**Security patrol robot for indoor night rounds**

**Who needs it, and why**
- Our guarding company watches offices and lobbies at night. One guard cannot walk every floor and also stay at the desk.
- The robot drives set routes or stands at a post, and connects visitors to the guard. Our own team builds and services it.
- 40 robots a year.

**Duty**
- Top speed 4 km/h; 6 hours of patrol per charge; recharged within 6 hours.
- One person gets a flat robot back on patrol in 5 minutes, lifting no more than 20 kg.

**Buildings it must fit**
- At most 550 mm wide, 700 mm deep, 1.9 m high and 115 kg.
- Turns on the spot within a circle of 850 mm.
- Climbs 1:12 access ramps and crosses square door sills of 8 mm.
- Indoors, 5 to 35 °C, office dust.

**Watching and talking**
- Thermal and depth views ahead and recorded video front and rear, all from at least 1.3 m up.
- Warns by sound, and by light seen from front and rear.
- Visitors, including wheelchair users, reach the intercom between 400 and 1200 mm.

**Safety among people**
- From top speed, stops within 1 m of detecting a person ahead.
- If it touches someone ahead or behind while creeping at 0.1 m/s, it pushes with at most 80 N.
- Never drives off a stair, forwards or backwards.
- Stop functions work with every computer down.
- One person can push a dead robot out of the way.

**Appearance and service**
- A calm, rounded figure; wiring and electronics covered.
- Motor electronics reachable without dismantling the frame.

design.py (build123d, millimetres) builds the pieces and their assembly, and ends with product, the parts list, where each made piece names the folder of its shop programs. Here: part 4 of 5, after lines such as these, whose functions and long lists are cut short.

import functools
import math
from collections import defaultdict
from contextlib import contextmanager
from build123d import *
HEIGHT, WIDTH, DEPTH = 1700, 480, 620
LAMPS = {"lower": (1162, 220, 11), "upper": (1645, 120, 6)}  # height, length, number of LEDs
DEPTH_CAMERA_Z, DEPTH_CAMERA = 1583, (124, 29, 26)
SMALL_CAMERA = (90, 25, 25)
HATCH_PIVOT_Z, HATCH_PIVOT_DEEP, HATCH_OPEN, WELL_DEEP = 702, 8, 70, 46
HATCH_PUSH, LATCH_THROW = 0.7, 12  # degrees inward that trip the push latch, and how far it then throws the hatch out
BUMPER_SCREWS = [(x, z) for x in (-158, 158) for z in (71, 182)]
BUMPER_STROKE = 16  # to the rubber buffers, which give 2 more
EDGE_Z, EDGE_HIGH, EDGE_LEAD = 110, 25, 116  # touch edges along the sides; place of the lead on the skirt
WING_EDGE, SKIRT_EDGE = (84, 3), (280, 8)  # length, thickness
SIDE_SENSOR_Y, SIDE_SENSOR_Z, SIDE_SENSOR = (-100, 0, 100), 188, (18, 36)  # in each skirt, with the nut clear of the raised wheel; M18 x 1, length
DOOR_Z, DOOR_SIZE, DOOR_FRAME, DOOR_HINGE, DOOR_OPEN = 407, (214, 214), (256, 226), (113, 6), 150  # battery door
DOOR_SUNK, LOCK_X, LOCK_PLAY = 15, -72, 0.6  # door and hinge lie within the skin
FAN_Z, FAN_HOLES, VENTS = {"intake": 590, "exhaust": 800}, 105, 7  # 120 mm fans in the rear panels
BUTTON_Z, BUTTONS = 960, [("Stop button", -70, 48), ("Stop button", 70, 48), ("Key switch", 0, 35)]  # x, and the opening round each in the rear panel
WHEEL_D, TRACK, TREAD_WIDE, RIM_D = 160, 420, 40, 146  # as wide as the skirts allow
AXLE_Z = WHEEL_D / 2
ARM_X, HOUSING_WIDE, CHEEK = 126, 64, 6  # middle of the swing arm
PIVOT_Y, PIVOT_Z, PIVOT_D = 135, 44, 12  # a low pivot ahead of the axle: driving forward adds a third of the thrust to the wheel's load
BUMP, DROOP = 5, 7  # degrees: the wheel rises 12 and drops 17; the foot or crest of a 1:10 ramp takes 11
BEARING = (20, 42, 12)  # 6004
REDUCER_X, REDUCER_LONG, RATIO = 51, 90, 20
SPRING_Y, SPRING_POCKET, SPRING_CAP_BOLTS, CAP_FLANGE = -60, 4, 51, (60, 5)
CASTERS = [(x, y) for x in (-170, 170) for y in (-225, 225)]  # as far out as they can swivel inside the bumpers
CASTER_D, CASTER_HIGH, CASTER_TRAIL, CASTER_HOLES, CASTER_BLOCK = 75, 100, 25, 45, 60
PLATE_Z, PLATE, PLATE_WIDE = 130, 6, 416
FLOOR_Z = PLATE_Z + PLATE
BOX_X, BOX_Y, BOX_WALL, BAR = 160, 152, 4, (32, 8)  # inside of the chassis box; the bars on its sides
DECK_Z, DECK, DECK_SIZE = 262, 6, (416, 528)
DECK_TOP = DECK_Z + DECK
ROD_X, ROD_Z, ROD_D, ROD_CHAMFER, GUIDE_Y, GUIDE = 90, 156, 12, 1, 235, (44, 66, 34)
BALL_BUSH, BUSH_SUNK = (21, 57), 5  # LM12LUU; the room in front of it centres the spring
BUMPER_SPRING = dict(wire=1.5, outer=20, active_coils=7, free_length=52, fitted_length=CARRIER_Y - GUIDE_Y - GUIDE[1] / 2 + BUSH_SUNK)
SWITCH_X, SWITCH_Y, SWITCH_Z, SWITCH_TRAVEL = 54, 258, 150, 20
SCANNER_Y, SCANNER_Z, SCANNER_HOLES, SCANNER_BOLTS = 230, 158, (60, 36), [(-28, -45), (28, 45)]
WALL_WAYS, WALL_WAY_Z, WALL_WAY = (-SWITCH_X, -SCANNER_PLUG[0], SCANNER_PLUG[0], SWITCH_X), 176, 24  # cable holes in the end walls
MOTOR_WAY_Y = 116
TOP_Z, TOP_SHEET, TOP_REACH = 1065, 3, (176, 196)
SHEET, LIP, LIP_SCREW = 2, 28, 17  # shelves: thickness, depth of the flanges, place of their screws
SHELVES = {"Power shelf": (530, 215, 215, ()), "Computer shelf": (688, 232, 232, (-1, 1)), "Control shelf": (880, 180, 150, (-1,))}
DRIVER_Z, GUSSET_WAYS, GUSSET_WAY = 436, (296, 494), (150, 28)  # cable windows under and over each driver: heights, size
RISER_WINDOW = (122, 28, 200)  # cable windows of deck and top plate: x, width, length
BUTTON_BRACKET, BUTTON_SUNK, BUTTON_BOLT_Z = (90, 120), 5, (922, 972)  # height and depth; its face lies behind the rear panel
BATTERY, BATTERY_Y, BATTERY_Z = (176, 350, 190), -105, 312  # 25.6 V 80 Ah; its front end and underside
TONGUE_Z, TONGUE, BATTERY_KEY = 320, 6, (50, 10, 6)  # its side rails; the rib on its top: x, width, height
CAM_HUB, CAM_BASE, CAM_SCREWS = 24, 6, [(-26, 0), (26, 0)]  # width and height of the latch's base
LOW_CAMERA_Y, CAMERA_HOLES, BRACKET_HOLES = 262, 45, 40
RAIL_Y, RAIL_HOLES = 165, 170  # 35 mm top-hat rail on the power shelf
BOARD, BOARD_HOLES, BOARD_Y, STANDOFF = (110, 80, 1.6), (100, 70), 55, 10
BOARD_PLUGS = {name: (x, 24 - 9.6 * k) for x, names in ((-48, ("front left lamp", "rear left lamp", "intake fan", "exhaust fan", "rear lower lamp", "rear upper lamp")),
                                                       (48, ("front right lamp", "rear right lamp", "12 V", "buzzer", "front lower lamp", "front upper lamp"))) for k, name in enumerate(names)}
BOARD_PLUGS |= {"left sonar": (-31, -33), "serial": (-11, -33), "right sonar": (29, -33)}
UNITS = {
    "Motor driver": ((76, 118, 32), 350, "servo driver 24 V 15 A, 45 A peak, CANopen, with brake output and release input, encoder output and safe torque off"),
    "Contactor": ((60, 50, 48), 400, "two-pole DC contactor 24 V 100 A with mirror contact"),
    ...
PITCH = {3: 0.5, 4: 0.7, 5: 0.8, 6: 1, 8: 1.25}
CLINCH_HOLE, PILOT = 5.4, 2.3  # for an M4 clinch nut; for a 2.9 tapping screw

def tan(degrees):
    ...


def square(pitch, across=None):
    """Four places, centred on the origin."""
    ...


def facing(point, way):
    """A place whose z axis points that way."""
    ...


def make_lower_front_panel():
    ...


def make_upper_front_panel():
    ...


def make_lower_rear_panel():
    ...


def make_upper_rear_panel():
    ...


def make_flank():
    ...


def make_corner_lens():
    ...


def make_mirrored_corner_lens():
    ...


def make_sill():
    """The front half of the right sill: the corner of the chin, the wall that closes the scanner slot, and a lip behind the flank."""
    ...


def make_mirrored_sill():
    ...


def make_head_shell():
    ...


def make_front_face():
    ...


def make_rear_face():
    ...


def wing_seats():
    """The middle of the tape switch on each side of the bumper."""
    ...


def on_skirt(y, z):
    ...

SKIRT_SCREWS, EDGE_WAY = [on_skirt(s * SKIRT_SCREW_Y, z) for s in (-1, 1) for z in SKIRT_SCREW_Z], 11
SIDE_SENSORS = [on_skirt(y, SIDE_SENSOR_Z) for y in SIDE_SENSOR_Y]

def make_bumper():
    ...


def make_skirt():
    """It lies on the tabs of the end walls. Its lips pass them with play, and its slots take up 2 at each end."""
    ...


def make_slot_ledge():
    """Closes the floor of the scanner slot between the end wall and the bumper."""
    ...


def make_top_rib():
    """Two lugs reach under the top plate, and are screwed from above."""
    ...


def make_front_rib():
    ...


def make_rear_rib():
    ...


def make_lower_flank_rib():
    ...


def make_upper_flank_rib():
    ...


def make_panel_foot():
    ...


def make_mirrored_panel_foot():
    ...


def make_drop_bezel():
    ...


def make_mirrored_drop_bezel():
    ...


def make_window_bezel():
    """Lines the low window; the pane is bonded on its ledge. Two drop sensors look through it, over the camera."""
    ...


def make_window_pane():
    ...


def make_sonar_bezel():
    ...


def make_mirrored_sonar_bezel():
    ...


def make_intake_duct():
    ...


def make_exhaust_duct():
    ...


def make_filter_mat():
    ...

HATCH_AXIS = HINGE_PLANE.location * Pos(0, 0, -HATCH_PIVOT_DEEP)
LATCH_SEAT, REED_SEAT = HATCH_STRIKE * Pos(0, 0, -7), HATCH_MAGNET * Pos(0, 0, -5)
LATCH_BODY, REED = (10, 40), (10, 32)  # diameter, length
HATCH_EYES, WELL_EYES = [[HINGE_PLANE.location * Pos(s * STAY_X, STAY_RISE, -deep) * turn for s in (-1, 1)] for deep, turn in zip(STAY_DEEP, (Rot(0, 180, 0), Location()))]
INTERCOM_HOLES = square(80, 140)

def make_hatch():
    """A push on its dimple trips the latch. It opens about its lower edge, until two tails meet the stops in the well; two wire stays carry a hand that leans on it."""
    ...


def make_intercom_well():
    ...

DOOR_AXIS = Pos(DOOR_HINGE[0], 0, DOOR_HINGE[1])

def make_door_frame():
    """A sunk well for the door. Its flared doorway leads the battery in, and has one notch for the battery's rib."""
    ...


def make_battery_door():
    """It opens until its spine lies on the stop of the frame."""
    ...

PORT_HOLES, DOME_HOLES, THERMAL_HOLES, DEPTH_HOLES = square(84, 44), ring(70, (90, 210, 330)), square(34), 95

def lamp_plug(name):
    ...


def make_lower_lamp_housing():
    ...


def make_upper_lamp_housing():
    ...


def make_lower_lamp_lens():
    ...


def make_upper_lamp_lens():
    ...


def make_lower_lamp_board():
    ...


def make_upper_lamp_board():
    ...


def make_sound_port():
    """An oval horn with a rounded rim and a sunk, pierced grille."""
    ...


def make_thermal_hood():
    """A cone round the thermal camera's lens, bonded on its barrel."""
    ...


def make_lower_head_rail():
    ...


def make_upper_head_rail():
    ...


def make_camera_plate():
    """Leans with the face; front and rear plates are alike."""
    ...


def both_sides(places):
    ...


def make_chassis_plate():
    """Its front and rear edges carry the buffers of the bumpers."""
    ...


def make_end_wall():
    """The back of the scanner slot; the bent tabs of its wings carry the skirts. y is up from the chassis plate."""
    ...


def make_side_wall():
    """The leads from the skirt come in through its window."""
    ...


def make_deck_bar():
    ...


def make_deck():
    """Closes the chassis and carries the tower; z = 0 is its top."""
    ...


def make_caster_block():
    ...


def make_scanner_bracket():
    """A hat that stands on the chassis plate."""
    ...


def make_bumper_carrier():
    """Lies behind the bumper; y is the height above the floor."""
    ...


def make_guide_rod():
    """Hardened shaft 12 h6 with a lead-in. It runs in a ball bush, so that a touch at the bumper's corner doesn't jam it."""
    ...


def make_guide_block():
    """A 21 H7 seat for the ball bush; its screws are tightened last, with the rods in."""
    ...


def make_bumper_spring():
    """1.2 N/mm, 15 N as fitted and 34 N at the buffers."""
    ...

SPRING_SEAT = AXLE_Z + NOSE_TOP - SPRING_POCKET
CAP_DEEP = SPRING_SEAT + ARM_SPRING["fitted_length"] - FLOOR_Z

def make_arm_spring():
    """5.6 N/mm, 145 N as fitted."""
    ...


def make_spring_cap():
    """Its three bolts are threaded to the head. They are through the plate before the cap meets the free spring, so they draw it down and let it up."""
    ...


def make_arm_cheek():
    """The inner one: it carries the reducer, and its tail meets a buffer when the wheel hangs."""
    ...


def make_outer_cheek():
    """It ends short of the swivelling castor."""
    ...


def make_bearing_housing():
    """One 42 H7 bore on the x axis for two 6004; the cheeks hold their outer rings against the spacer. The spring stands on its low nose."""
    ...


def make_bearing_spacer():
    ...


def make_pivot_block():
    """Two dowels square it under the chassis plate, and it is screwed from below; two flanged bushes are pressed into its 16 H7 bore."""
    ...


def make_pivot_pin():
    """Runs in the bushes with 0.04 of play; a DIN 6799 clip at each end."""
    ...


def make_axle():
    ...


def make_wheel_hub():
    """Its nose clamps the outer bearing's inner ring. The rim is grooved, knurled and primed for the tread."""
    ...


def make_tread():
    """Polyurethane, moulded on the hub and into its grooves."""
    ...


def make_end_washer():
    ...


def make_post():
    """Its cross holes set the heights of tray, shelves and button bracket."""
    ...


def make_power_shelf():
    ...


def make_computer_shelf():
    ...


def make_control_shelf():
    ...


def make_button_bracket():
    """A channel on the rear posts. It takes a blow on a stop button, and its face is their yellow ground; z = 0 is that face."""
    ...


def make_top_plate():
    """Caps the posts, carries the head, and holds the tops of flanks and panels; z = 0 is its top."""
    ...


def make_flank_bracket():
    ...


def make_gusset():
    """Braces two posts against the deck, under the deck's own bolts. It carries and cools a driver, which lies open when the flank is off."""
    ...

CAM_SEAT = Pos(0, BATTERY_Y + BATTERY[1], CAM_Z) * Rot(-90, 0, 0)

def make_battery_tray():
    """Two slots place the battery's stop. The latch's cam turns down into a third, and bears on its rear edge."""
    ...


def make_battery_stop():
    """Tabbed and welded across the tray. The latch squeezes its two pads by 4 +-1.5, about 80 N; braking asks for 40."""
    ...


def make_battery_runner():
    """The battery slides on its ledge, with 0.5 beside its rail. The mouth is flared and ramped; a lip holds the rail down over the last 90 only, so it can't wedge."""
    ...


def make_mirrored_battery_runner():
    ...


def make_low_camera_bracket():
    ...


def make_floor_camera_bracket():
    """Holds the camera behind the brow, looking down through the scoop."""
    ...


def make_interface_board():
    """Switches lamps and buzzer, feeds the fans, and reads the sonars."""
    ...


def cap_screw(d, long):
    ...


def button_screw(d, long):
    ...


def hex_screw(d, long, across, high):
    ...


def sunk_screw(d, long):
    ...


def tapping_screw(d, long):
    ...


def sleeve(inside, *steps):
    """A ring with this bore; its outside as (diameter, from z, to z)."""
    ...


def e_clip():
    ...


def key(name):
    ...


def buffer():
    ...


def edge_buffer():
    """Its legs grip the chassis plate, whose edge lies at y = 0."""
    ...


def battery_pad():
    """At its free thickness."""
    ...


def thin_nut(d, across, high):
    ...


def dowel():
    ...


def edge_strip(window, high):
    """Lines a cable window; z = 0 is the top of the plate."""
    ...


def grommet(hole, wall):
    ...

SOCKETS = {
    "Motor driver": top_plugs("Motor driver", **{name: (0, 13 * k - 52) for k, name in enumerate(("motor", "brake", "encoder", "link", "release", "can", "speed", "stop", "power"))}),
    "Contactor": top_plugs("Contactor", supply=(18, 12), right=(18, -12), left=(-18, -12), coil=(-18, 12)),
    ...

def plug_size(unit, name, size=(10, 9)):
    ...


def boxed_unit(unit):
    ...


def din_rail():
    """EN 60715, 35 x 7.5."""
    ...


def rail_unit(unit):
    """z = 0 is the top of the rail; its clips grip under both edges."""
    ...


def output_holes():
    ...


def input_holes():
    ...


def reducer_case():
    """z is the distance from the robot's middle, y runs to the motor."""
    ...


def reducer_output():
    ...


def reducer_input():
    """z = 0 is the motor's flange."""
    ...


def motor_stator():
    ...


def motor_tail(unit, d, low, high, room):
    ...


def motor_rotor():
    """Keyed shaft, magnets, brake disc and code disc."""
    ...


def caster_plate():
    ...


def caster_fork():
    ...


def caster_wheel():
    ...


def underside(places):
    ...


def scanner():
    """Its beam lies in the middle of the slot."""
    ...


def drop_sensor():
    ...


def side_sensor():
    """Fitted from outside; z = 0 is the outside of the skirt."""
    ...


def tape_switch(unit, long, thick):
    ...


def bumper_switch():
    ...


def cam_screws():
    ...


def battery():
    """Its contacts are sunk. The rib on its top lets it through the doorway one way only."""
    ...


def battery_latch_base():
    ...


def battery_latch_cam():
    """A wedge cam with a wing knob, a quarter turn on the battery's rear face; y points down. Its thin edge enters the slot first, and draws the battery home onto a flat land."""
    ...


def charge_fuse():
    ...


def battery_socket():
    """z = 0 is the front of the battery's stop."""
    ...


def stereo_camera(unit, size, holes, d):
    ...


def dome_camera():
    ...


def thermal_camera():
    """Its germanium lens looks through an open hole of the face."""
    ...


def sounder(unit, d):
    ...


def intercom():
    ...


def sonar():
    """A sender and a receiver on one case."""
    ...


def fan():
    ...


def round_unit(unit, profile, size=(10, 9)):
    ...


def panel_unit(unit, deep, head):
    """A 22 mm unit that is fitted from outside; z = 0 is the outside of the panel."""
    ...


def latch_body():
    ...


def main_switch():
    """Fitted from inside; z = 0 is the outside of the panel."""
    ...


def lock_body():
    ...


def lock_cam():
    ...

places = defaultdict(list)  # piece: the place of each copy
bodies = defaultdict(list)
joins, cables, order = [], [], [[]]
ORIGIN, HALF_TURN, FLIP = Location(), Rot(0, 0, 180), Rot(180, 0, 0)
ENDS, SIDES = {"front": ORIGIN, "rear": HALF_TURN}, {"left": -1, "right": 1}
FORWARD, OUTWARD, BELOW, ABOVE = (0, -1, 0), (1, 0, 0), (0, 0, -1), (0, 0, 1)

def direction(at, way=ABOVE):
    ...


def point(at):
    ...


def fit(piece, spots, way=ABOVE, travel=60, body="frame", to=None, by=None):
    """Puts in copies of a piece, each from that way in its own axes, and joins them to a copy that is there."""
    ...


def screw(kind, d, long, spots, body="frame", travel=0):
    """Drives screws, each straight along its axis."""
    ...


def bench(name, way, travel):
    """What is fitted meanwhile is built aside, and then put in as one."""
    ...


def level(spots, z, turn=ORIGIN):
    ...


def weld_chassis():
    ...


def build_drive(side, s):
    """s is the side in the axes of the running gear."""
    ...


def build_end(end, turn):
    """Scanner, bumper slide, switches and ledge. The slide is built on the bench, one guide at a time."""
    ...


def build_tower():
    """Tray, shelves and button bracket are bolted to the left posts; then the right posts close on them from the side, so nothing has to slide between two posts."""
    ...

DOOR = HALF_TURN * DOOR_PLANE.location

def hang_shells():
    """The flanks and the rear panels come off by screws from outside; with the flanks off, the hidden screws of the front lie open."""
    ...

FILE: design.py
def close_base():
    for side, turn in (("right", ORIGIN), ("left", HALF_TURN)):
        with bench(f"{side} skirt", direction(turn, OUTWARD), 60):
            skirt, = fit("Skirt", [turn])
            fit("Side sensor", [turn * at for at in SIDE_SENSORS])
            fit("Sensor nut", [turn * at * Pos(0, 0, -SHEET) * FLIP for at in SIDE_SENSORS])
            fit("Skirt edge", [turn * on_skirt(0, EDGE_Z)], travel=20, to=skirt, by="glue")
        screw("Button", 4, 6, [turn * at for at in SKIRT_SCREWS])
    for end, turn in ENDS.items():
        shell, = fit("Bumper", [turn], FORWARD, 160, f"{end} bumper")
        # These screws pass through ABS: they carry a nylon patch, and go in dry
        screw("Button", 5, 10, [turn * facing((x, -DEPTH / 2, z), FORWARD) for x, z in BUMPER_SCREWS], f"{end} bumper")
        fit("Wing edge", [turn * at for at in wing_seats()], travel=20, body=f"{end} bumper", to=shell, by="glue")


# ================================================================ Harness
LANES = (113, 121, 129)  # cables climb between the posts: power on the right, data on the left
# The bundles are tied to the flanges of each shelf; ties and the service loops at the panels are left out
POWER, SIGNAL, DATA, SAFETY, EARTH = "#c8321e plastic", "#202020 plastic", "#2f62c4 plastic", "#e0b818 plastic", "#4a9a2c plastic"


def socket(unit, name, copy=0):
    """Where a cable leaves a plug."""
    return places[unit][copy] * SOCKETS[unit][name] * Pos(0, 0, plug_size(unit, name)[2])


def board_plug(name):
    return places["Interface board"][0] * Pos(*BOARD_PLUGS[name], BOARD[2])


def out(end, by):
    return (end * Pos(0, 0, by)).position


def above(end, z):
    return Vector(end.position.X, end.position.Y, z)


def beside(end, x):
    return Vector(x, end.position.Y, end.position.Z)


def cable(d, finish, start, via, end, body="frame"):
    """From plug to plug by way of these corners, each rounded to 3.2 diameters; body carries the first plug."""
    corners = [start.position, *map(Vector, via), end.position]
    ways = [(b - a).normalized() for a, b in zip(corners, corners[1:])]
    marks = [(corners[0], ways[0])]
    for corner, a, b in zip(corners[1:], ways, ways[1:]):
        reach = max(3.2 * d * tan(a.get_angle(b) / 2), 1)
        marks += [(corner - a * reach, a), (corner + b * reach, b)]
    marks.append((corners[-1], ways[-1]))
    marks = [mark for k, mark in enumerate(marks) if k in (0, len(marks) - 1) or (mark[0] - marks[k - 1][0]).length > 1]
    cables.append({"d": d, "finish": finish, "through": [["frame" if k else body, [round(v, 2) for v in at], [round(v, 4) for v in way]] for k, (at, way) in enumerate(marks)]})


def arch(d, finish, start, end, z):
    cable(d, finish, start, [above(start, z), above(end, z)], end)


def riser(d, finish, start, via, x, end):
    """Ends in a plug on the side of a unit."""
    cable(d, finish, start, [*via, beside(end, x)], end)


def hang_stays():
    """Wire ropes that are taut when the hatch is open; the loops in which they hang behind the shut hatch are left out"""
    swing = HATCH_AXIS * Rot(HATCH_OPEN, 0, 0) * HATCH_AXIS.inverse()
    for eyes in zip(WELL_EYES, HATCH_EYES):
        start, end = [at * Pos(0, -4.5, 1) for at in eyes]
        way = list(((swing * end).position - start.position).normalized())
        cables.append({"d": 1.5, "finish": "stainless steel", "through": [["frame", point(start), direction(ORIGIN, way)], ["hatch", point(end), direction(swing.inverse(), way)]]})


def lay_harness():
    near, middle, far = LANES
    low, high = DECK_Z - 24, SHELVES["Computer shelf"][0] - LIP - 12  # cables cross under the deck, and over the power shelf
    feed = SHELVES["Power shelf"][0] + 64

    def fuse(name):
        return socket("Fuse block", name)

    def safety(d, name, start, via, x, y, body="frame"):
        end = socket("Safety controller", name)
        cable(d, SAFETY, start, [*via, (x, y, high), above(end, high)], end, body)

    def round_battery(x, z):
        """Between the battery's front corner and the post, into that lane."""
        return [(math.copysign(84, x), BATTERY_Y - 19, z), (x, BATTERY_Y - 19 + 1.3 * (abs(x) - 84), z)]

    def from_button(start, x):
        """Down inside the button bracket, and under its side into that lane."""
        turn, z = out(start, 18), BUTTON_Z - BUTTON_BRACKET[0] / 2 - 25
        return [turn, (turn.X, turn.Y, z), (x, turn.Y, z - 10)]

    def from_driver(k, name, z, lane):
        """A driver's plug, and its way through the gusset's window at that height into a lane."""
        start = socket("Motor driver", name, k)
        x, y, _ = out(start, 26)
        return start, [out(start, 26), (x, y, z), (math.copysign(lane, x), y, z)]

    # Battery, main switch, fuses and charging
    battery, minus, charge, gauge = [socket("Battery socket", name) for name in ("plus", "minus", "charge", "data")]
    switch, load, stud = socket("Main switch", "battery"), socket("Main switch", "load"), Pos(RAIL_HOLES / 2, RAIL_Y, SHELVES["Power shelf"][0] + 3.2)
    cable(8, POWER, battery, [above(battery, 400), *round_battery(middle, 400), (middle, -10, 560), (147, 60, 625), out(switch, 60)], switch)
    cable(8, POWER, load, [out(load, 66), out(fuse("switch"), 22)], fuse("switch"))
    cable(8, SIGNAL, minus, [above(minus, 424), *round_battery(middle, 424), (far, -40, 560), (far, 30, high), above(fuse("minus"), high)], fuse("minus"))
    cable(3, EARTH, fuse("frame"), [out(fuse("frame"), 17), out(stud, 12)], stud)
    inlet, pilot, relay_in, relay_out = socket("Charge inlet", "power"), socket("Charge inlet", "pilot"), socket("Charge relay", "inlet"), socket("Charge relay", "battery")
    cable(7, POWER, inlet, [out(inlet, 58), (148, relay_in.position.Y, feed), above(relay_in, feed)], relay_in)
    arch(8, POWER, charge, socket("Charge fuse", "battery"), 380)
    fused = socket("Charge fuse", "relay")
    cable(4, POWER, fused, [above(fused, 382), round_battery(near, 382)[1], (near, relay_out.position.Y, 450), (near, relay_out.position.Y, feed), above(relay_out, feed)], relay_out)
    arch(4, SIGNAL, socket("Charge relay", "minus"), fuse("charge minus"), high - 28)
    coil_feed, bridge, relay_coil = pilot * Pos(-2, 0), pilot * Pos(2, 0), socket("Charge relay", "coil")
    cable(3, POWER, coil_feed, [out(coil_feed, 58), (148, relay_coil.position.Y, feed + 9), above(relay_coil, feed + 9)], relay_coil)
    safety(3, "charge", bridge, [out(bridge, 20), (far, 226, feed)], far, 226)
    riser(4, DATA, gauge, [above(gauge, 448), *round_battery(near, 448)], near, socket("Navigation computer", "battery"))

    # Contactor, drivers and motors
    arch(8, POWER, fuse("drives"), socket("Contactor", "supply"), high - 10)
    under, over = GUSSET_WAYS
    for k, (side, s) in enumerate(SIDES.items()):
        (start, via), end = from_driver(k, "power", over, middle), socket("Contactor", side)
        cable(8, POWER, start, [*via, (*via[-1][:2], feed + 20), above(end, feed + 20)], end)
        for unit, name, d, z in (("Motor stator", "motor", 7, 206), ("Motor brake", "brake", 4, 218), ("Motor encoder", "encoder", 5, 228)):
            start, (end, via) = socket(unit, name, k), from_driver(k, name, under, middle)
            x, y = start.position.X, -MOTOR_WAY_Y - (start.position.Z - AXLE_Z) * 0.6
            cable(d, POWER if name == "motor" else SIGNAL, start, [(x, y, start.position.Z), (x, y, z), (*via[-1][:2], z), *via[::-1]], end, f"{side} arm")
        for name, port in (("stop", "driver"), ("speed", "speed")):
            start, via = from_driver(k, name, over, near)
            safety(4, f"{side} {port}", start, via, *via[-1][:2])
    (start, via), (end, back) = [from_driver(k, "link", under, near) for k in (0, 1)]
    cable(4, DATA, start, via[:2] + back[1::-1], end)
    riser(4, DATA, *from_driver(0, "can", over, middle), -middle, socket("Navigation computer", "can"))

    # Brake release
    arch(4, POWER, fuse("release"), socket("Brake release", "supply"), high - 16)
    for k, side in enumerate(SIDES):
        (start, via), end = from_driver(k, "release", over, far), socket("Brake release", side)
        cable(4, POWER, start, [*via, (*via[-1][:2], feed + 12), above(end, feed + 12)], end)
    start, end = socket("Key switch", "release"), socket("Brake release", "key")
    cable(4, SAFETY, start, [*from_button(start, -far), (-far, out(start, 18).Y, high + 6), (-70, 130, high + 6), above(end, high + 6)], end)

    # Stop circuit
    arch(4, SAFETY, socket("Contactor", "coil"), socket("Safety controller", "coil"), high)
    arch(4, POWER, fuse("safety"), socket("Safety controller", "power"), high - 4)
    for n, end in enumerate(ENDS):
        start = socket("Scanner", "safety", n)
        way, z = math.copysign(1, start.position.Y), WALL_WAY_Z
        safety(6, f"{end} scanner", start, [out(start, 20), (middle, way * 72, low - 30), (middle, way * 72, DECK_TOP + 50)], middle, 90 + 8 * n)
        for k in (0, 1):
            start, edge = socket("Bumper switch", "contacts", 2 * n + k), socket("Wing edge", "lead", 2 * n + k)
            x, s = start.position.X, math.copysign(1, start.position.X)
            corner = f"{end} {'right' if s > 0 else 'left'}"
            via = [out(start, 14), (x, way * (BOX_Y + 30), z - 3), (x, way * (BOX_Y - 22), z - 3), (s * middle, way * 84, low - 14), (s * middle, way * 84, DECK_TOP + 50)]
            safety(4, corner, start, via, s * middle, 62 + 8 * n)
            turn = out(edge, 12)
            via = [turn, (turn.X, way * (BOX_Y + 30), z + 3), (x, way * (BOX_Y + 30), z + 3), (x, way * (BOX_Y - 22), z + 3), (s * near, way * 90, low - 8), (s * near, way * 90, DECK_TOP + 50)]
            safety(3, f"{corner} edge", edge, via, s * near, 88 + 8 * n, f"{end} bumper")
    for k, (side, s) in enumerate(reversed(SIDES.items())):
        start = socket("Skirt edge", "lead", k)
        turn = out(start, 11)
        safety(3, f"{side} edge", start, [turn, (turn.X, turn.Y, 200), (s * far, s * 76, 200)], s * far, s * 76)
        for n in range(len(SIDE_SENSORS)):
            start = socket("Side sensor", "lead", len(SIDE_SENSORS) * k + n)
            y = start.position.Y / 5 - 6
            safety(4, f"{side} side {n + 1}", start, [out(start, 12), (s * far, y, SIDE_SENSOR_Z)], s * far, y)
    for k in range(4):
        start = socket("Drop sensor", "lead", k)
        s, turn = math.copysign(1, start.position.X), out(start, 24)
        side = "right" if s > 0 else "left"
        if start.position.Y < 0:
            via = round_battery(s * near, 470)
            safety(4, f"front {side} drop", start, [turn, *via], *via[-1][:2])
        else:
            safety(4, f"rear {side} drop", start, [turn, (s * middle, 196, 470)], s * middle, 196)
    start = socket("Hatch switch", "lead")
    safety(3, "hatch", start, [out(start, 20), (-70, -106, 970), (-far, -106, 970)], -far, -106)
    for k in (0, 1):
        start = socket("Stop button", "contacts", k)
        s = math.copysign(1, start.position.X)
        safety(4, f"{'right' if s > 0 else 'left'} stop", start, from_button(start, s * middle), s * middle, out(start, 18).Y)
    start = socket("Key switch", "contacts")
    safety(4, "key", start, from_button(start, -near), -near, out(start, 18).Y)
    start = socket("Navigation computer", "status")
    safety(4, "status", start, [beside(start, -far)], -far, start.position.Y)
    start, via = socket("Slope sensor", "lead"), round_battery(-far, 445)
    safety(4, "slope", start, [out(start, 30), *via], *via[-1][:2])

    # Converters and what they feed
    for rail in ("19 V", "12 V"):
        arch(5, POWER, fuse(rail), socket(f"Converter {rail}", "supply"), high - 22)
    for rail, name, unit, x in (("19 V", "image", "Image computer", near), ("12 V", "navigation", "Navigation computer", near), ("12 V", "switch", "Network switch", far), ("12 V", "router", "Router", middle)):
        start = socket(f"Converter {rail}", name)
        riser(5, POWER, start, [above(start, feed), (x, start.position.Y, feed)], x, socket(unit, "power"))
    over_board = SHELVES["Control shelf"][0] + 80

    def to_board(d, finish, start, via, name, z=over_board):
        cable(d, finish, start, [*via, above(board_plug(name), z)], board_plug(name))

    start = socket("Converter 12 V", "board")
    to_board(4, POWER, start, [above(start, feed), (near, start.position.Y, feed), (near, 50, over_board - 30)], "12 V", over_board - 30)

    # Network, scanners and cameras
    for unit, name, port, x in (("Navigation computer", "lan", "navigation", -near), ("Image computer", "lan", "image", -middle), ("Router", "lan", "router", -near)):
        start = socket(unit, name)
        riser(5, DATA, start, [beside(start, x)], x, socket("Network switch", port))
    for k, end in enumerate(ENDS):
        start, dome = socket("Scanner", "lan", k), socket("Dome camera", "lan", k)
        way = math.copysign(1, start.position.Y)
        riser(5, DATA, start, [out(start, 16), (-middle, way * 64, low - 20), (-middle, way * 64, DECK_TOP + 50)], -middle, socket("Network switch", f"{end} scanner"))
        port = socket("Network switch", f"{end} dome")
        riser(5, DATA, dome, [out(dome, 24), (-near, port.position.Y, 1290)], -near, port)
    for unit, name in (("Depth camera", "depth"), ("Thermal camera", "thermal")):
        start, port = socket(unit, "usb"), socket("Image computer", name)
        riser(4, SIGNAL, start, [out(start, 22), (-100, port.position.Y, 1400), (-far, port.position.Y, 1130)], -far, port)
    low_camera, floor_camera, imu = socket("Small depth camera", "usb", 0), socket("Small depth camera", "usb", 1), socket("Inertial sensor", "usb")
    riser(4, SIGNAL, low_camera, [out(low_camera, 28), *round_battery(-middle, 420)], -far, socket("Navigation computer", "low"))
    riser(4, SIGNAL, imu, [out(imu, 40), (-30, -180, 395), *round_battery(-near, 395)], -near, socket("Navigation computer", "imu"))
    riser(4, SIGNAL, floor_camera, [out(floor_camera, 25), (-70, -106, high - 6), (-middle, -92, high - 6)], -middle, socket("Navigation computer", "floor"))
    start = socket("Navigation computer", "serial")
    to_board(4, SIGNAL, start, [beside(start, -near), (-near, start.position.Y, over_board)], "serial")
    start, speaker = socket("Intercom", "lan"), socket("Loudspeaker", "lead")
    riser(5, DATA, start, [out(start, 26), (-70, -104, 810), (-near, -88, 830)], -near, socket("Network switch", "intercom"))
    start = socket("Intercom", "speaker")
    cable(3, SIGNAL, start, [out(start, 26), (70, -104, 810), (near, -88, 830), (near, -88, 1150), out(speaker, 24)], speaker)
    for k, (side, s) in enumerate(reversed(SIDES.items())):
        start = socket("Antenna", "coax", k)
        port = socket("Router", side)
        riser(3, SIGNAL, start, [out(start, 60), (s * near, port.position.Y, 1300)], s * near, port)

    # Lamps, buzzer, fans and sonars
    def climb(start, name, lead, x):
        """Up the outside of the posts to the board."""
        s, way = math.copysign(1, start.position.X), math.copysign(1, start.position.Y)
        to_board(3, SIGNAL, start, [out(start, lead), (s * x, way * 160, 545), (s * x, board_plug(name).position.Y, over_board)], name)

    for k in range(4):
        start = socket("Corner lamp", "lead", k)
        climb(start, f"{'front' if start.position.Y < 0 else 'rear'} {'right' if start.position.X > 0 else 'left'} lamp", 22, 158)
    for k, side in enumerate(SIDES):
        climb(socket("Sonar", "lead", k), f"{side} sonar", 24, 148)
    for k, name in enumerate(FAN_Z):
        start = socket("Fan", "lead", k)
        via = [(-120, 222, high - 8), (-150, 160, 760), (-150, board_plug("intake fan").position.Y, over_board)] if name == "intake" else [(-80, 205, 870), (-30, 168, over_board - 20)]
        to_board(3, SIGNAL, start, [out(start, 12), *via], f"{name} fan")

    def from_head(start, name):
        x, y = math.copysign(near, board_plug(name).position.X), board_plug(name).position.Y
        to_board(3, SIGNAL, start, [out(start, 30), (x * 0.9, y, min(start.position.Z - 30, 1400)), (x, y, TOP_Z + 40), (x, y, over_board + 30)], name, over_board + 30)

    from_head(socket("Buzzer", "lead"), "buzzer")
    for name in LAMPS:
        for end, at in zip(ENDS, places[f"{name.title()} lamp board"]):
            from_head(at * Pos(*lamp_plug(name)) * FLIP, f"{end} {name} lamp")


if __name__ == "__main__":
    weld_chassis()
    for side, s in SIDES.items():
        build_drive(side, -s)
    for end, turn in ENDS.items():
        build_end(end, turn)
    build_tower()
    hang_shells()
    close_base()
    hang_stays()
    lay_harness()

    def copies(piece, shape):
        return [at * shape for at in places[piece]]

    assembly = Compound(children=[
        *copies("Chassis plate", make_chassis_plate()),  # Chassis plate
        *copies("Lower front panel", make_lower_front_panel()),  # Lower front panel
        *copies("Upper front panel", make_upper_front_panel()),  # Upper front panel
        *copies("Lower rear panel", make_lower_rear_panel()),  # Lower rear panel
        *copies("Upper rear panel", make_upper_rear_panel()),  # Upper rear panel
        *copies("Flank", make_flank()),  # Flank
        *copies("Corner lens", make_corner_lens()),  # Corner lens
        *copies("Mirrored corner lens", make_mirrored_corner_lens()),  # Mirrored corner lens
        *copies("Sill", make_sill()),  # Sill
        *copies("Mirrored sill", make_mirrored_sill()),  # Mirrored sill
        *copies("Head shell", make_head_shell()),  # Head shell
        *copies("Front face", make_front_face()),  # Front face
        *copies("Rear face", make_rear_face()),  # Rear face
        *copies("Bumper", make_bumper()),  # Bumper
        *copies("Skirt", make_skirt()),  # Skirt
        *copies("Slot ledge", make_slot_ledge()),  # Slot ledge
        *copies("Top rib", make_top_rib()),  # Top rib
        *copies("Front rib", make_front_rib()),  # Front rib
        *copies("Rear rib", make_rear_rib()),  # Rear rib
        *copies("Lower flank rib", make_lower_flank_rib()),  # Lower flank rib
        *copies("Upper flank rib", make_upper_flank_rib()),  # Upper flank rib
        *copies("Panel foot", make_panel_foot()),  # Panel foot
        *copies("Mirrored panel foot", make_mirrored_panel_foot()),  # Mirrored panel foot
        *copies("Window bezel", make_window_bezel()),  # Window bezel
        *copies("Window pane", make_window_pane()),  # Window pane
        *copies("Sonar bezel", make_sonar_bezel()),  # Sonar bezel

        *copies("Mirrored sonar bezel", make_mirrored_sonar_bezel()),  # Mirrored sonar bezel
        *copies("Drop bezel", make_drop_bezel()),  # Drop bezel
        *copies("Mirrored drop bezel", make_mirrored_drop_bezel()),  # Mirrored drop bezel
        *copies("Intake duct", make_intake_duct()),  # Intake duct
        *copies("Exhaust duct", make_exhaust_duct()),  # Exhaust duct
        *copies("Filter mat", make_filter_mat()),  # Filter mat
        *copies("Hatch", make_hatch()),  # Hatch
        *copies("Intercom well", make_intercom_well()),  # Intercom well
        *copies("Door frame", make_door_frame()),  # Door frame
        *copies("Battery door", make_battery_door()),  # Battery door
        *copies("Lower lamp housing", make_lower_lamp_housing()),  # Lower lamp housing
        *copies("Upper lamp housing", make_upper_lamp_housing()),  # Upper lamp housing
        *copies("Lower lamp lens", make_lower_lamp_lens()),  # Lower lamp lens
        *copies("Upper lamp lens", make_upper_lamp_lens()),  # Upper lamp lens
        *copies("Lower lamp board", make_lower_lamp_board()),  # Lower lamp board
        *copies("Upper lamp board", make_upper_lamp_board()),  # Upper lamp board
        *copies("Sound port", make_sound_port()),  # Sound port
        *copies("Thermal hood", make_thermal_hood()),  # Thermal hood
        *copies("Lower head rail", make_lower_head_rail()),  # Lower head rail
        *copies("Upper head rail", make_upper_head_rail()),  # Upper head rail
        *copies("Camera plate", make_camera_plate()),  # Camera plate
        *copies("End wall", make_end_wall()),  # End wall
        *copies("Side wall", make_side_wall()),  # Side wall
        *copies("Deck bar", make_deck_bar()),  # Deck bar
        *copies("Deck", make_deck()),  # Deck
        *copies("Caster block", make_caster_block()),  # Caster block
        *copies("Scanner bracket", make_scanner_bracket()),  # Scanner bracket
        *copies("Bumper carrier", make_bumper_carrier()),  # Bumper carrier
        *copies("Guide rod", make_guide_rod()),  # Guide rod
        *copies("Guide block", make_guide_block()),  # Guide block
        *copies("Bumper spring", make_bumper_spring()),  # Bumper spring
        *copies("Arm spring", make_arm_spring()),  # Arm spring
        *copies("Spring cap", make_spring_cap()),  # Spring cap
        *copies("Arm cheek", make_arm_cheek()),  # Arm cheek
        *copies("Outer cheek", make_outer_cheek()),  # Outer cheek
        *copies("Bearing housing", make_bearing_housing()),  # Bearing housing
        *copies("Bearing spacer", make_bearing_spacer()),  # Bearing spacer
        *copies("Pivot block", make_pivot_block()),  # Pivot block
        *copies("Pivot pin", make_pivot_pin()),  # Pivot pin
        *copies("Axle", make_axle()),  # Axle
        *copies("Wheel hub", make_wheel_hub()),  # Wheel hub
        *copies("Tread", make_tread()),  # Tread
        *copies("End washer", make_end_washer()),  # End washer
        *copies("Post", make_post()),  # Post
        *copies("Power shelf", make_power_shelf()),  # Power shelf
        *copies("Computer shelf", make_computer_shelf()),  # Computer shelf
        *copies("Control shelf", make_control_shelf()),  # Control shelf
        *copies("Button bracket", make_button_bracket()),  # Button bracket
        *copies("Top plate", make_top_plate()),  # Top plate
        *copies("Flank bracket", make_flank_bracket()),  # Flank bracket
        *copies("Gusset", make_gusset()),  # Gusset
        *copies("Battery tray", make_battery_tray()),  # Battery tray
        *copies("Battery runner", make_battery_runner()),  # Battery runner
        *copies("Mirrored battery runner", make_mirrored_battery_runner()),  # Mirrored battery runner
        *copies("Battery stop", make_battery_stop()),  # Battery stop
        *copies("Low camera bracket", make_low_camera_bracket()),  # Low camera bracket
        *copies("Floor camera bracket", make_floor_camera_bracket()),  # Floor camera bracket
        *copies("Interface board", make_interface_board()),  # Interface board
        *copies("Motor driver", boxed_unit("Motor driver")),  # Motor driver
        *copies("Contactor", boxed_unit("Contactor")),  # Contactor
        *copies("Charge relay", boxed_unit("Charge relay")),  # Charge relay
        *copies("Charge fuse", charge_fuse()),  # Charge fuse
        *copies("Brake release", boxed_unit("Brake release")),  # Brake release
        *copies("Inertial sensor", boxed_unit("Inertial sensor")),  # Inertial sensor
        *copies("Slope sensor", boxed_unit("Slope sensor")),  # Slope sensor
        *copies("Converter 19 V", boxed_unit("Converter 19 V")),  # Converter 19 V
        *copies("Converter 12 V", boxed_unit("Converter 12 V")),  # Converter 12 V
        *copies("Image computer", boxed_unit("Image computer")),  # Image computer
        *copies("Navigation computer", boxed_unit("Navigation computer")),  # Navigation computer
        *copies("Network switch", boxed_unit("Network switch")),  # Network switch
        *copies("Router", boxed_unit("Router")),  # Router
        *copies("Safety controller", rail_unit("Safety controller")),  # Safety controller
        *copies("Fuse block", rail_unit("Fuse block")),  # Fuse block
        *copies("Top hat rail", din_rail()),  # Top hat rail
        *copies("Reducer case", reducer_case()),  # Reducer case
        *copies("Reducer input", reducer_input()),  # Reducer input
        *copies("Reducer output", reducer_output()),  # Reducer output
        *copies("Motor stator", motor_stator()),  # Motor stator
        *copies("Motor rotor", motor_rotor()),  # Motor rotor
        *copies("Motor brake", motor_tail("Motor brake", 58, 85, 118, (45, 100, 4))),  # Motor brake
        *copies("Motor encoder", motor_tail("Motor encoder", 54, 118, 140, (30, 126, 2))),  # Motor encoder
        *copies("Caster plate", caster_plate()),  # Caster plate
        *copies("Caster fork", caster_fork()),  # Caster fork
        *copies("Caster wheel", caster_wheel()),  # Caster wheel
        *copies("Scanner", scanner()),  # Scanner
        *copies("Side sensor", side_sensor()),  # Side sensor
        *copies("Drop sensor", drop_sensor()),  # Drop sensor
        *copies("Bumper switch", bumper_switch()),  # Bumper switch
        *copies("Switch plunger", sleeve(0, (6, 0, 32))),  # Switch plunger
        *copies("Wing edge", tape_switch("Wing edge", *WING_EDGE)),  # Wing edge
        *copies("Skirt edge", tape_switch("Skirt edge", *SKIRT_EDGE)),  # Skirt edge
        *copies("Hatch switch", round_unit("Hatch switch", [(0, -REED[1]), (REED[0] / 2, -REED[1]), (REED[0] / 2, 0, 1), (0, 0)], (6, 6))),  # Hatch switch
        *copies("Push latch", latch_body()),  # Push latch
        *copies("Latch plunger", sleeve(0, (9, -2, 0), (5, -34, -2))),  # Latch plunger
        *copies("Latch strike", sleeve(0, (16, 0, 1))),  # Latch strike
        *copies("Battery", battery()),  # Battery
        *copies("Battery latch", battery_latch_base()),  # Battery latch
        *copies("Battery latch cam", battery_latch_cam()),  # Battery latch cam
        *copies("Battery socket", battery_socket()),  # Battery socket
        *copies("Depth camera", stereo_camera("Depth camera", DEPTH_CAMERA, DEPTH_HOLES, 4)),  # Depth camera
        *copies("Small depth camera", stereo_camera("Small depth camera", SMALL_CAMERA, CAMERA_HOLES, 3)),  # Small depth camera
        *copies("Dome camera", dome_camera()),  # Dome camera
        *copies("Thermal camera", thermal_camera()),  # Thermal camera
        *copies("Loudspeaker", sounder("Loudspeaker", 36)),  # Loudspeaker
        *copies("Buzzer", sounder("Buzzer", 30)),  # Buzzer
        *copies("Intercom", intercom()),  # Intercom
        *copies("Sonar", sonar()),  # Sonar
        *copies("Fan", fan()),  # Fan
        *copies("Corner lamp", round_unit("Corner lamp", [(0, -13), (5, -13, 4), (5, 0), (6.5, 0), (6.5, 4), (0, 4)], (7, 7))),  # Corner lamp
        *copies("Antenna", round_unit("Antenna", [(0, -14), (6, -14), (6, 0), (11, 0), (8, 85, 6), (0, 85)], (7, 7))),  # Antenna
        *copies("Stop button", panel_unit("Stop button", 40, [(15, 0), (15, 10), (10, 10), (10, 18), (20, 18), (20, 28, 6), (0, 31)])),  # Stop button
        *copies("Charge inlet", panel_unit("Charge inlet", 28, [(15, 0), (15, 4, 1), (13, 4), (13, 8, 2), (0, 8)])),  # Charge inlet
        *copies("Key switch", panel_unit("Key switch", 40, [(14.5, 0), (14.5, 9, 1), (8, 9), (8, 14, 1), (0, 14)])),  # Key switch
        *copies("Ball bush", sleeve(ROD_D + 0.04, (BALL_BUSH[0] - 0.03, 0, BALL_BUSH[1]))),  # Ball bush
        *copies("Rod washer", sleeve(6.4, (18, 0, 1.6))),  # Rod washer
        *copies("Stay eye", sleeve(3.2, (7, 0, 1))),  # Stay eye
        *copies("Deck edge strip", edge_strip(RISER_WINDOW[1:], DECK)),  # Deck edge strip
        *copies("Top edge strip", edge_strip(RISER_WINDOW[1:], TOP_SHEET)),  # Top edge strip
        *copies("Gusset edge strip", edge_strip(GUSSET_WAY, SHEET)),  # Gusset edge strip
        *copies("Main switch", main_switch()),  # Main switch
        *copies("Lock body", lock_body()),  # Lock body
        *copies("Lock cam", lock_cam()),  # Lock cam
        *copies("Bearing inner ring", sleeve(BEARING[0], (27, 0, BEARING[2]))),  # Bearing inner ring
        *copies("Bearing outer ring", sleeve(27, (BEARING[1], 0, BEARING[2]))),  # Bearing outer ring
        *copies("Flanged bush", sleeve(PIVOT_D, (16.03, -18, 0), (22, 0, 2))),  # Flanged bush
        *copies("Reducer key", key("reducer")),  # Reducer key
        *copies("Wheel key", key("wheel")),  # Wheel key
        *copies("Retaining clip", e_clip()),  # Retaining clip
        *copies("Buffer", buffer()),  # Buffer
        *copies("Edge buffer", edge_buffer()),  # Edge buffer
        *copies("Battery pad", battery_pad()),  # Battery pad
        *copies("Wall grommet", grommet(WALL_WAY, BOX_WALL)),  # Wall grommet
        *copies("Floor grommet", grommet(56, PLATE)),  # Floor grommet
        *copies("Magnet", sleeve(0, (10, 0, 3))),  # Magnet
        *copies("Hatch pin", sleeve(0, (4, 0, 30))),  # Hatch pin
        *copies("Hinge pin", sleeve(0, (4, 0, 40))),  # Hinge pin
        *copies("Clinch nut", sleeve(4, (CLINCH_HOLE, -0.9, 0), (7.9, 0, 2))),  # Clinch nut
        *copies("Threaded insert", sleeve(4, (5, -8, 0))),  # Threaded insert
        *copies("Standoff", sleeve(3, (4.2, 0, STANDOFF))),  # Standoff
        *copies("Dowel", dowel()),  # Dowel
        *copies("Panel nut", thin_nut(22, 26, 4)),  # Panel nut
        *copies("Sensor nut", thin_nut(SIDE_SENSOR[0], 24, 4)),  # Sensor nut
        *copies("Antenna nut", thin_nut(12, 18, 6)),  # Antenna nut
        *copies("Button screw M3x6", button_screw(3, 6)),  # Button screw M3x6
        *copies("Button screw M3x8", button_screw(3, 8)),  # Button screw M3x8
        *copies("Button screw M4x6", button_screw(4, 6)),  # Button screw M4x6
        *copies("Button screw M4x8", button_screw(4, 8)),  # Button screw M4x8
        *copies("Button screw M4x10", button_screw(4, 10)),  # Button screw M4x10
        *copies("Button screw M4x12", button_screw(4, 12)),  # Button screw M4x12
        *copies("Button screw M4x16", button_screw(4, 16)),  # Button screw M4x16
        *copies("Button screw M5x10", button_screw(5, 10)),  # Button screw M5x10
        *copies("Button screw M6x16", button_screw(6, 16)),  # Button screw M6x16
        *copies("Cap screw M4x30", cap_screw(4, 30)),  # Cap screw M4x30
        *copies("Cap screw M4x40", cap_screw(4, 40)),  # Cap screw M4x40
        *copies("Cap screw M5x16", cap_screw(5, 16)),  # Cap screw M5x16
        *copies("Cap screw M5x40", cap_screw(5, 40)),  # Cap screw M5x40
        *copies("Cap screw M5x90", cap_screw(5, 90)),  # Cap screw M5x90
        *copies("Cap screw M6x40", cap_screw(6, 40)),  # Cap screw M6x40
        *copies("Cap screw M6x45", cap_screw(6, 45)),  # Cap screw M6x45
        *copies("Cap screw M8x16", cap_screw(8, 16)),  # Cap screw M8x16
        *copies("Cap screw M8x20", cap_screw(8, 20)),  # Cap screw M8x20
        *copies("Cap screw M8x25", cap_screw(8, 25)),  # Cap screw M8x25
        *copies("Hex screw M5x40", hex_screw(5, 40, 8, 3.5)),  # Hex screw M5x40
        *copies("Countersunk screw M5x12", sunk_screw(5, 12)),  # Countersunk screw M5x12
        *copies("Tapping screw 2.9x9.5", tapping_screw(2.9, 9.5)),  # Tapping screw 2.9x9.5
        *copies("Tapping screw 2.9x13", tapping_screw(2.9, 13)),  # Tapping screw 2.9x13
        *copies("Tapping screw 2.9x19", tapping_screw(2.9, 19)),  # Tapping screw 2.9x19
        *copies("Tapping screw 3.5x32", tapping_screw(3.5, 32)),  # Tapping screw 3.5x32
    ])

    def made(material, finish, *names):
        return {name: {"folder": name.lower().replace(" ", "_"), "material": material, "finish": finish} for name in names}

    def bought(what, finish, grams=None, threads=(), **more):
        return {"bought": what, "finish": finish, **({"grams": grams} if grams else {}), **({"threads": threads} if threads else {}), **more}

    def thread(d, spots, deep, male=False, pitch=None):
        return [{"male": male, "d": d, "pitch": pitch or PITCH[d], "from": point(at), "to": point(at * Pos(0, 0, -deep))} for at in spots]

    def hinge(name, on, at, axis, **more):
        return {"name": name, "type": "hinge", "on": on, "moves": name, "at": at, "axis": axis, **more}

    def slide(name, at, axis, stroke, **more):
        return {"name": name, "type": "slide", "on": "frame", "moves": name, "at": at, "axis": axis, "range": [0, stroke], **more}

    WHITE, GREY, BLACK, CASE = "#f3f3f1 paint", "#49525c paint", "#0b0b0c paint", "#16171a plastic"
    STANDARDS = {"Cap": "ISO4762", "Button": "ISO7380", "Countersunk": "ISO10642", "Hex": "ISO4017", "Tapping": "TAPPING"}
    MOTOR = "brushless servo motor 24 V 200 W 3000 rpm, 60 mm flange, with 0.4 N m spring brake that closes in 40 ms, and 1000-line encoder"
    REDUCER = "right-angle planetary reducer 20:1, 60 mm flange, 16 mm hollow keyed output"
    CASTER, LOCK, SWITCH = "swivel castor 75 mm, double ball race, 75 kg", "quarter-turn key lock with detent", "plunger limit switch 24 V, 2 break contacts that open at 1.5 mm, 20 mm travel"
    CAM_LATCH = "surface-mounted quarter-turn latch with 6 mm wedge cam, wing knob and detent"
    PUSH_LATCH = "magnetic push-push latch 10 mm, 8 N, 12 mm throw"
    NUMBERED = list(enumerate(SIDES.items(), 1))

    product = {
        "name": "Security patrol robot",
        "yearly": 40,
        "pieces": {
            **made("ABS", WHITE, "Lower front panel", "Upper front panel", "Lower rear panel", "Upper rear panel", "Flank"),
            **made("ABS", GREY, "Head shell"),
            **made("ABS", BLACK, "Bumper"),
            **made("PC", "#030304 plastic", "Front face", "Rear face"),
            **made("PA12", WHITE, "Sill", "Mirrored sill", "Hatch", "Intercom well", "Door frame", "Battery door", "Sonar bezel", "Mirrored sonar bezel", "Drop bezel", "Mirrored drop bezel"),
            **made("PA12", "#d9d9d4 plastic", "Top rib", "Front rib", "Rear rib", "Lower flank rib", "Upper flank rib", "Panel foot", "Mirrored panel foot", "Lower head rail", "Upper head rail",
                   "Battery runner", "Mirrored battery runner", "Lower lamp housing", "Upper lamp housing"),
            **made("PA12", CASE, "Window bezel", "Sound port", "Thermal hood", "Intake duct", "Exhaust duct"),
            **made("resin", "#b4b2bb plastic", "Corner lens", "Mirrored corner lens"),
            **made("acrylic", "#ffffff plastic", "Lower lamp lens", "Upper lamp lens"),
            **made("acrylic", "#45484a plastic", "Window pane"),
            **made("foam", "#2b2b2b foam", "Filter mat"),
            **made("mild steel S235", BLACK, "Chassis plate", "End wall", "Side wall", "Deck bar"),
            **made("mild steel S235", "zinc steel", "Arm cheek", "Outer cheek", "Battery stop", "Bumper carrier", "End washer"),
            **made("steel DC01", "zinc steel", "Gusset", "Battery tray"),
            **made("steel C45", "blackened steel", "Axle"),
            **made("stainless steel 303", "stainless steel", "Pivot pin"),
            **made("hardened shaft steel", "steel", "Guide rod"),
            **made("spring steel", "blackened steel", "Arm spring", "Bumper spring"),
            **made("aluminium 6061-T6", "aluminium", "Deck", "Caster block", "Bearing housing", "Bearing spacer", "Pivot block", "Spring cap", "Wheel hub", "Guide block"),
            **made("aluminium 6063-T6", "aluminium", "Post"),
            **made("aluminium 5052-H32", "aluminium", *SHELVES, "Top plate", "Flank bracket", "Low camera bracket", "Floor camera bracket"),
            **made("aluminium 5052-H32", BLACK, "Skirt", "Scanner bracket", "Camera plate"),
            **made("aluminium 5052-H32", WHITE, "Slot ledge"),
            **made("aluminium 5052-H32", "#f2c500 paint", "Button bracket"),
            **made("TPU", "#3a3a3c plastic", "Tread"),
            **made("FR4", "green plastic", "Interface board"),
            **made("FR4", "white plastic", "Lower lamp board", "Upper lamp board"),
            **{name: bought(f"{STANDARDS[name.split()[0]]} {name.split()[-1]}", "stainless steel" if name.startswith("Button") else "zinc steel") for name in places if " screw " in name},
            **{name: {"bought": what} for name, what in {
                "Clinch nut": "CLINCH M4", "Threaded insert": "INSERT M4x8", "Standoff": f"STANDOFF M3x{STANDOFF}", "Retaining clip": "DIN6799 9", "Buffer": "FOOT 20x4", "Magnet": "MAGNET 10x3",
                "Dowel": "ISO2338 6x16", "Hatch pin": "ISO2338 4x30", "Hinge pin": "ISO2338 4x40", "Antenna nut": "ISO4035 M12x1", "Bearing inner ring": "BEARING 6004", "Bearing outer ring": "BEARING 6004"}.items()},
            **{unit: bought(what, "#3b4046 paint" if "computer" in unit else "aluminium" if "Converter" in unit else CASE, grams) for unit, (_, grams, what) in UNITS.items()},
            "Button screw M4x6": bought("ISO7380 M4x6", "blackened steel"),
            "Sensor nut": bought("panel nut M18x1", "nickel", 6, thread(SIDE_SENSOR[0], [Pos(0, 0, 4)], 4, pitch=1), material="brass"),
            "Edge buffer": bought("sponge rubber edge profile for 6 mm plate, 40 long", "black rubber", material="rubber"),
            "Battery pad": bought("self-adhesive microcellular polyurethane foam pad 30 x 26 x 12, 50 kPa", "#2b2b2b foam", material="foam"),
            "Panel nut": bought("panel nut M22x1", "nickel", 7, thread(22, [Pos(0, 0, 4)], 4, pitch=1), material="brass"),
            "Reducer key": bought("parallel key DIN 6885 A 5 x 5 x 32", "steel", material="steel C45"),
            "Wheel key": bought("parallel key DIN 6885 A 6 x 6 x 22", "steel", material="steel C45"),
            "Flanged bush": bought("flanged sintered bronze bush 12 x 16 x 20", "bronze", material="sintered bronze"),
            "Ball bush": bought("linear ball bush LM12LUU, 12 x 21 x 57, sealed", "steel", 80, material="bearing steel 100Cr6"),
            "Rod washer": bought("washer DIN 9021, 6.4 x 18 x 1.6", "zinc steel", material="steel"),
            "Stay eye": bought("crimped eye for 1.5 mm wire rope, 3.2 mm hole", "stainless steel", material="stainless steel"),
            "Latch strike": bought("self-adhesive steel disc 16 x 1", "zinc steel", material="steel"),
            "Gusset edge strip": bought("self-adhesive rubber edge strip 2 x 1.5", "black rubber", material="rubber"),
            "Deck edge strip": bought("self-adhesive rubber edge strip 6 x 1.5", "black rubber", material="rubber"),
            "Top edge strip": bought("self-adhesive rubber edge strip 3 x 1.5", "black rubber", material="rubber"),
            "Wall grommet": bought("rubber grommet for a 24 mm hole", "black rubber", material="rubber"),
            "Floor grommet": bought("rubber grommet for a 56 mm hole", "black rubber", material="rubber"),
            "Top hat rail": bought("top-hat rail EN 60715 35 x 7.5", "zinc steel", material="steel"),
            "Motor stator": bought(MOTOR, BLACK, 950),
            "Motor rotor": bought(MOTOR, "steel", 380),
            "Motor brake": bought(MOTOR, "aluminium", 420),
            "Motor encoder": bought(MOTOR, CASE, 90),
            "Reducer case": bought(REDUCER, "aluminium", 1350, thread(5, output_holes(), 17) + thread(5, input_holes(), 12)),
            "Reducer input": bought(REDUCER, "steel", 260),
            "Reducer output": bought(REDUCER, "steel", 230),
            "Caster plate": bought(CASTER, "zinc steel", 160),
            "Caster fork": bought(CASTER, "zinc steel", 190),
            "Caster wheel": bought(CASTER, "#55585c plastic", 120),
            "Scanner": bought("safety laser scanner 24 V 6 W, IEC 61496 type 3, 270 degrees, 5 m switched protective fields, 20 m range, two safety outputs and Ethernet", "#141226 plastic", 800,
                              thread(4, underside(square(*SCANNER_HOLES)), 8)),
            "Wing edge": bought("self-adhesive tape switch 25 x 3 x 84, 24 V, 10 N, with end resistor", "black rubber", 12),
            "Skirt edge": bought("self-adhesive safety edge 25 x 8 x 280, 24 V, 10 N, 5 mm overtravel, with end resistor", "black rubber", 55),
            "Side sensor": bought("time-of-flight area sensor M18, 24 V 0.5 W, 60 degrees, 0 to 250 mm, with tested output", CASE, 25, thread(SIDE_SENSOR[0], [ORIGIN], SIDE_SENSOR[1], True, 1)),
            "Drop sensor": bought("infrared laser distance sensor, class 1, 24 V 0.7 W, 1.5 m, 10 ms, with taught window and tested output", CASE, 20),
            "Hatch switch": bought("reed switch 10 mm, 24 V, 2 contacts, 10 mm range", CASE, 12),
            "Push latch": bought(PUSH_LATCH, CASE, 6),
            "Latch plunger": bought(PUSH_LATCH, CASE, 3),
            "Bumper switch": bought(SWITCH, CASE, 40),
            "Switch plunger": bought(SWITCH, "steel", 6),
            "Battery": bought("lithium iron phosphate battery pack 25.6 V 80 Ah, with protection board, thermistors, charge gauge on CAN and 60 A fuse", "#23405e plastic", 17000, thread(4, cam_screws(), 8)),
            "Battery latch": bought(CAM_LATCH, "zinc steel", 30),
            "Battery latch cam": bought(CAM_LATCH, "zinc steel", 110),
            "Charge fuse": bought("bolt-down fuse holder with cover, 32 V, with 20 A fuse", CASE, 45),
            "Battery socket": bought("floating blind-mate battery socket 2-pole 75 A, with 2 data pins", CASE, 90),
            "Safety controller": bought("two-channel safety controller 24 V 5 W, 15 ms, with input module and speed monitor for two encoders", "#e6c21c plastic", 500),
            "Fuse block": bought("fuse block with minus bar 32 V: 30 A drives, 2 x 10 A, 5 A and 2 A", "#8b8f93 plastic", 330),
            "Depth camera": bought("stereo depth camera 124 mm, USB 3, 5 V 3 W", CASE, 116, thread(4, underside(both_sides([(DEPTH_HOLES / 2, 0)])), 7)),
            "Small depth camera": bought("stereo depth camera 90 mm, USB 3, 5 V 3 W", CASE, 72, thread(3, underside(both_sides([(CAMERA_HOLES / 2, 0)])), 7)),
            "Dome camera": bought("mini dome network camera, PoE 5 W", "#08080a plastic", 260, thread(3, underside(DOME_HOLES), 8)),
            "Thermal camera": bought("thermal camera 320 x 256, USB, 5 V 1.5 W", CASE, 130, thread(3, level(THERMAL_HOLES, -TOP_SHEET), 8)),
            "Loudspeaker": bought("oval loudspeaker 8 ohm 10 W", CASE, 170),
            "Buzzer": bought("alarm buzzer 12 V 1 W", CASE, 70),
            "Intercom": bought("network intercom with call button and amplifier, PoE 10 W", "stainless steel", 620, thread(4, underside(INTERCOM_HOLES), 8)),
            "Sonar": bought("ultrasonic range sensor, sender and receiver, 5 V 0.1 W", CASE, 35),
            "Fan": bought("fan 120 x 25 with finger guard, 12 V 2 W", CASE, 130),
            "Corner lamp": bought("LED indicator lamp 10 mm, amber, 12 V 0.25 W", "#e8a020 plastic", 6),
            "Antenna": bought("LTE and Wi-Fi stub antenna, M12 stud", CASE, 45, thread(12, [ORIGIN], 14, True, 1)),
            "Stop button": bought("emergency stop button 22 mm, 40 mm head, 2 break contacts 24 V", "#c8201a plastic", 55, thread(22, [ORIGIN], 16, True, 1)),
            "Key switch": bought("key selector switch 22 mm, 3 positions, sprung to the middle, 2 make contacts 24 V", CASE, 70, thread(22, [ORIGIN], 16, True, 1)),
            "Charge inlet": bought("charge socket 22 mm with cap, 2-pole 30 V 20 A, with 3 pilot contacts", CASE, 45, thread(22, [ORIGIN], 16, True, 1)),
            "Main switch": bought("battery main switch with key 48 V 100 A", "#c8201a plastic", 110, thread(22, [Pos(0, 0, 7)], 10, True, 1)),
            "Lock body": bought(LOCK, "chrome", 40),
            "Lock cam": bought(LOCK, "chrome", 25),
        },
        "bodies": bodies,
        "joins": joins,
        "joints": [
            *[joint for side, s in SIDES.items() for joint in (
                # Each arm swings by itself. On a level floor it stands at 0; it droops only into a dip
                hinge(f"{side} arm", "frame", [s * ARM_X, -PIVOT_Y, PIVOT_Z], [-1, 0, 0], range=[-BUMP, DROOP]),
                hinge(f"{side} wheel", f"{side} arm", [s * TRACK / 2, 0, AXLE_Z], [1, 0, 0]),
                hinge(f"{side} rotor", f"{side} arm", [s * REDUCER_X, -REDUCER_LONG, AXLE_Z], [0, -1, 0]))],
            *[joint for k, (x, y) in enumerate(CASTERS, 1) for joint in (
                hinge(f"caster {k}", "frame", [x, y, CASTER_HIGH - 15], [0, 0, 1]),
                hinge(f"caster wheel {k}", f"caster {k}", [x, y + CASTER_TRAIL, CASTER_D / 2], [1, 0, 0]))],
            *[slide(f"{end} bumper", [0, -way * GUIDE_Y, ROD_Z], [0, way, 0], BUMPER_STROKE) for end, way in zip(ENDS, (1, -1))],
            *[slide(f"{end} switch {k}", [way * s * SWITCH_X, -way * (SWITCH_Y + 17), SWITCH_Z], [0, way, 0], BUMPER_STROKE) for end, way in zip(ENDS, (1, -1)) for k, s in ((1, -1), (2, 1))],
            # The magnet of the push latch keeps the hatch shut; a push throws it ajar, and off the magnet it swings freely
            hinge("hatch", "frame", point(HATCH_AXIS), [1, 0, 0], range=[-HATCH_PUSH, HATCH_OPEN], holds_by="hand"),
            {**slide("push latch", point(LATCH_SEAT * Pos(0, 0, -8)), direction(LATCH_SEAT, BELOW), 0), "range": [-LATCH_THROW, 4]},
            hinge("battery door", "frame", point(DOOR * DOOR_AXIS), direction(DOOR, (0, 1, 0)), range=[0, DOOR_OPEN], after={"door lock": 90}, holds_by="hand"),
            hinge("door lock", "battery door", point(DOOR * Pos(LOCK_X, 0)), direction(DOOR), range=[0, 90], holds_by=["Lock body-1", "Lock cam-1"]),
            slide("battery", [0, BATTERY_Y + BATTERY[1] / 2, TONGUE_Z], [0, 1, 0], 420, comes_out=True, after={"door lock": 90, "battery door": DOOR_OPEN, "battery latch": 90}),
            hinge("battery latch", "battery", point(CAM_SEAT * Pos(0, 0, CAM_BASE - 1.5)), [0, 1, 0], range=[0, 90], holds_by=["Battery latch-1", "Battery latch cam-1"]),
        ],
        "stops": [
            *[stop for k, (side, s) in NUMBERED for stop in (
                {"joint": f"{side} arm", "at": -BUMP, "between": [f"Bearing housing-{k}", f"Buffer-{2 * k - 1}"]},
                {"joint": f"{side} arm", "at": DROOP, "between": [f"Arm cheek-{k}", f"Buffer-{2 * k}"]})],
            *[stop for k, end in enumerate(ENDS) for stop in (
                {"joint": f"{end} bumper", "at": 0, "between": [f"Rod washer-{1 + 2 * k}", f"Guide block-{1 + 2 * k}"]},
                {"joint": f"{end} bumper", "at": BUMPER_STROKE, "between": [f"Bumper carrier-{1 + k}", f"Edge buffer-{1 + 2 * k}"]})],
            *[{"joint": "hatch", "at": at, "between": ["Hatch-1", "Intercom well-1"]} for at in (-HATCH_PUSH, HATCH_OPEN)],
            {"joint": "battery door", "at": 0, "between": ["Battery door-1", "Door frame-1"]},
            {"joint": "battery door", "at": DOOR_OPEN, "between": ["Battery door-1", "Door frame-1"]},
            {"joint": "battery", "at": 0, "between": ["Battery-1", "Battery pad-1"]},
        ],
        "couples": [{"follows": f"{side} rotor", "drive": f"{side} wheel", "ratio": s * RATIO, "between": [f"Reducer input-{k}", f"Reducer output-{k}"], "unit": True} for k, (side, s) in NUMBERED],
        "followers": [
            *[{"joint": f"{end} switch {k}", "between": [f"Switch plunger-{2 * n + k}", f"Bumper carrier-{n + 1}"], "toward": -1} for n, end in enumerate(ENDS) for k in (1, 2)],
            {"joint": "push latch", "between": ["Latch plunger-1", "Latch strike-1"], "toward": -1},
        ],
        "springs": [
            *[{"copy": f"Arm spring-{k}", "from": ["frame", [s * ARM_X, -SPRING_Y, FLOOR_Z + CAP_DEEP]], "to": [f"{side} arm", [s * ARM_X, -SPRING_Y, SPRING_SEAT]]} for k, (side, s) in NUMBERED],
            *[{"copy": f"Bumper spring-{k + 1}", "from": ["frame", point(at * Pos(0, 0, BUMPER_SPRING["fitted_length"]))], "to": [f"{list(ENDS)[k // 2]} bumper", point(at)]} for k, at in enumerate(places["Bumper spring"])],
        ],

        # 0.64 N m rated and 1.9 peak, through 20:1 at 85% and 75%; 3000 rpm gives 900 degrees a second, and 4 km/h needs 796
        "drives": [{"joint": f"{side} wheel", "by": [f"Motor stator-{k}", f"Motor rotor-{k}"], "rated": 10, "peak": 28, "speed": 796, "brake": True} for k, (side, s) in NUMBERED],
        "rolls": {"along": FORWARD, "wheels": [*[[f"{side} wheel", f"Tread-{k}"] for k, (side, s) in NUMBERED], *[[f"caster wheel {k}", f"Caster wheel-{k}"] for k in (1, 2, 3, 4)]]},
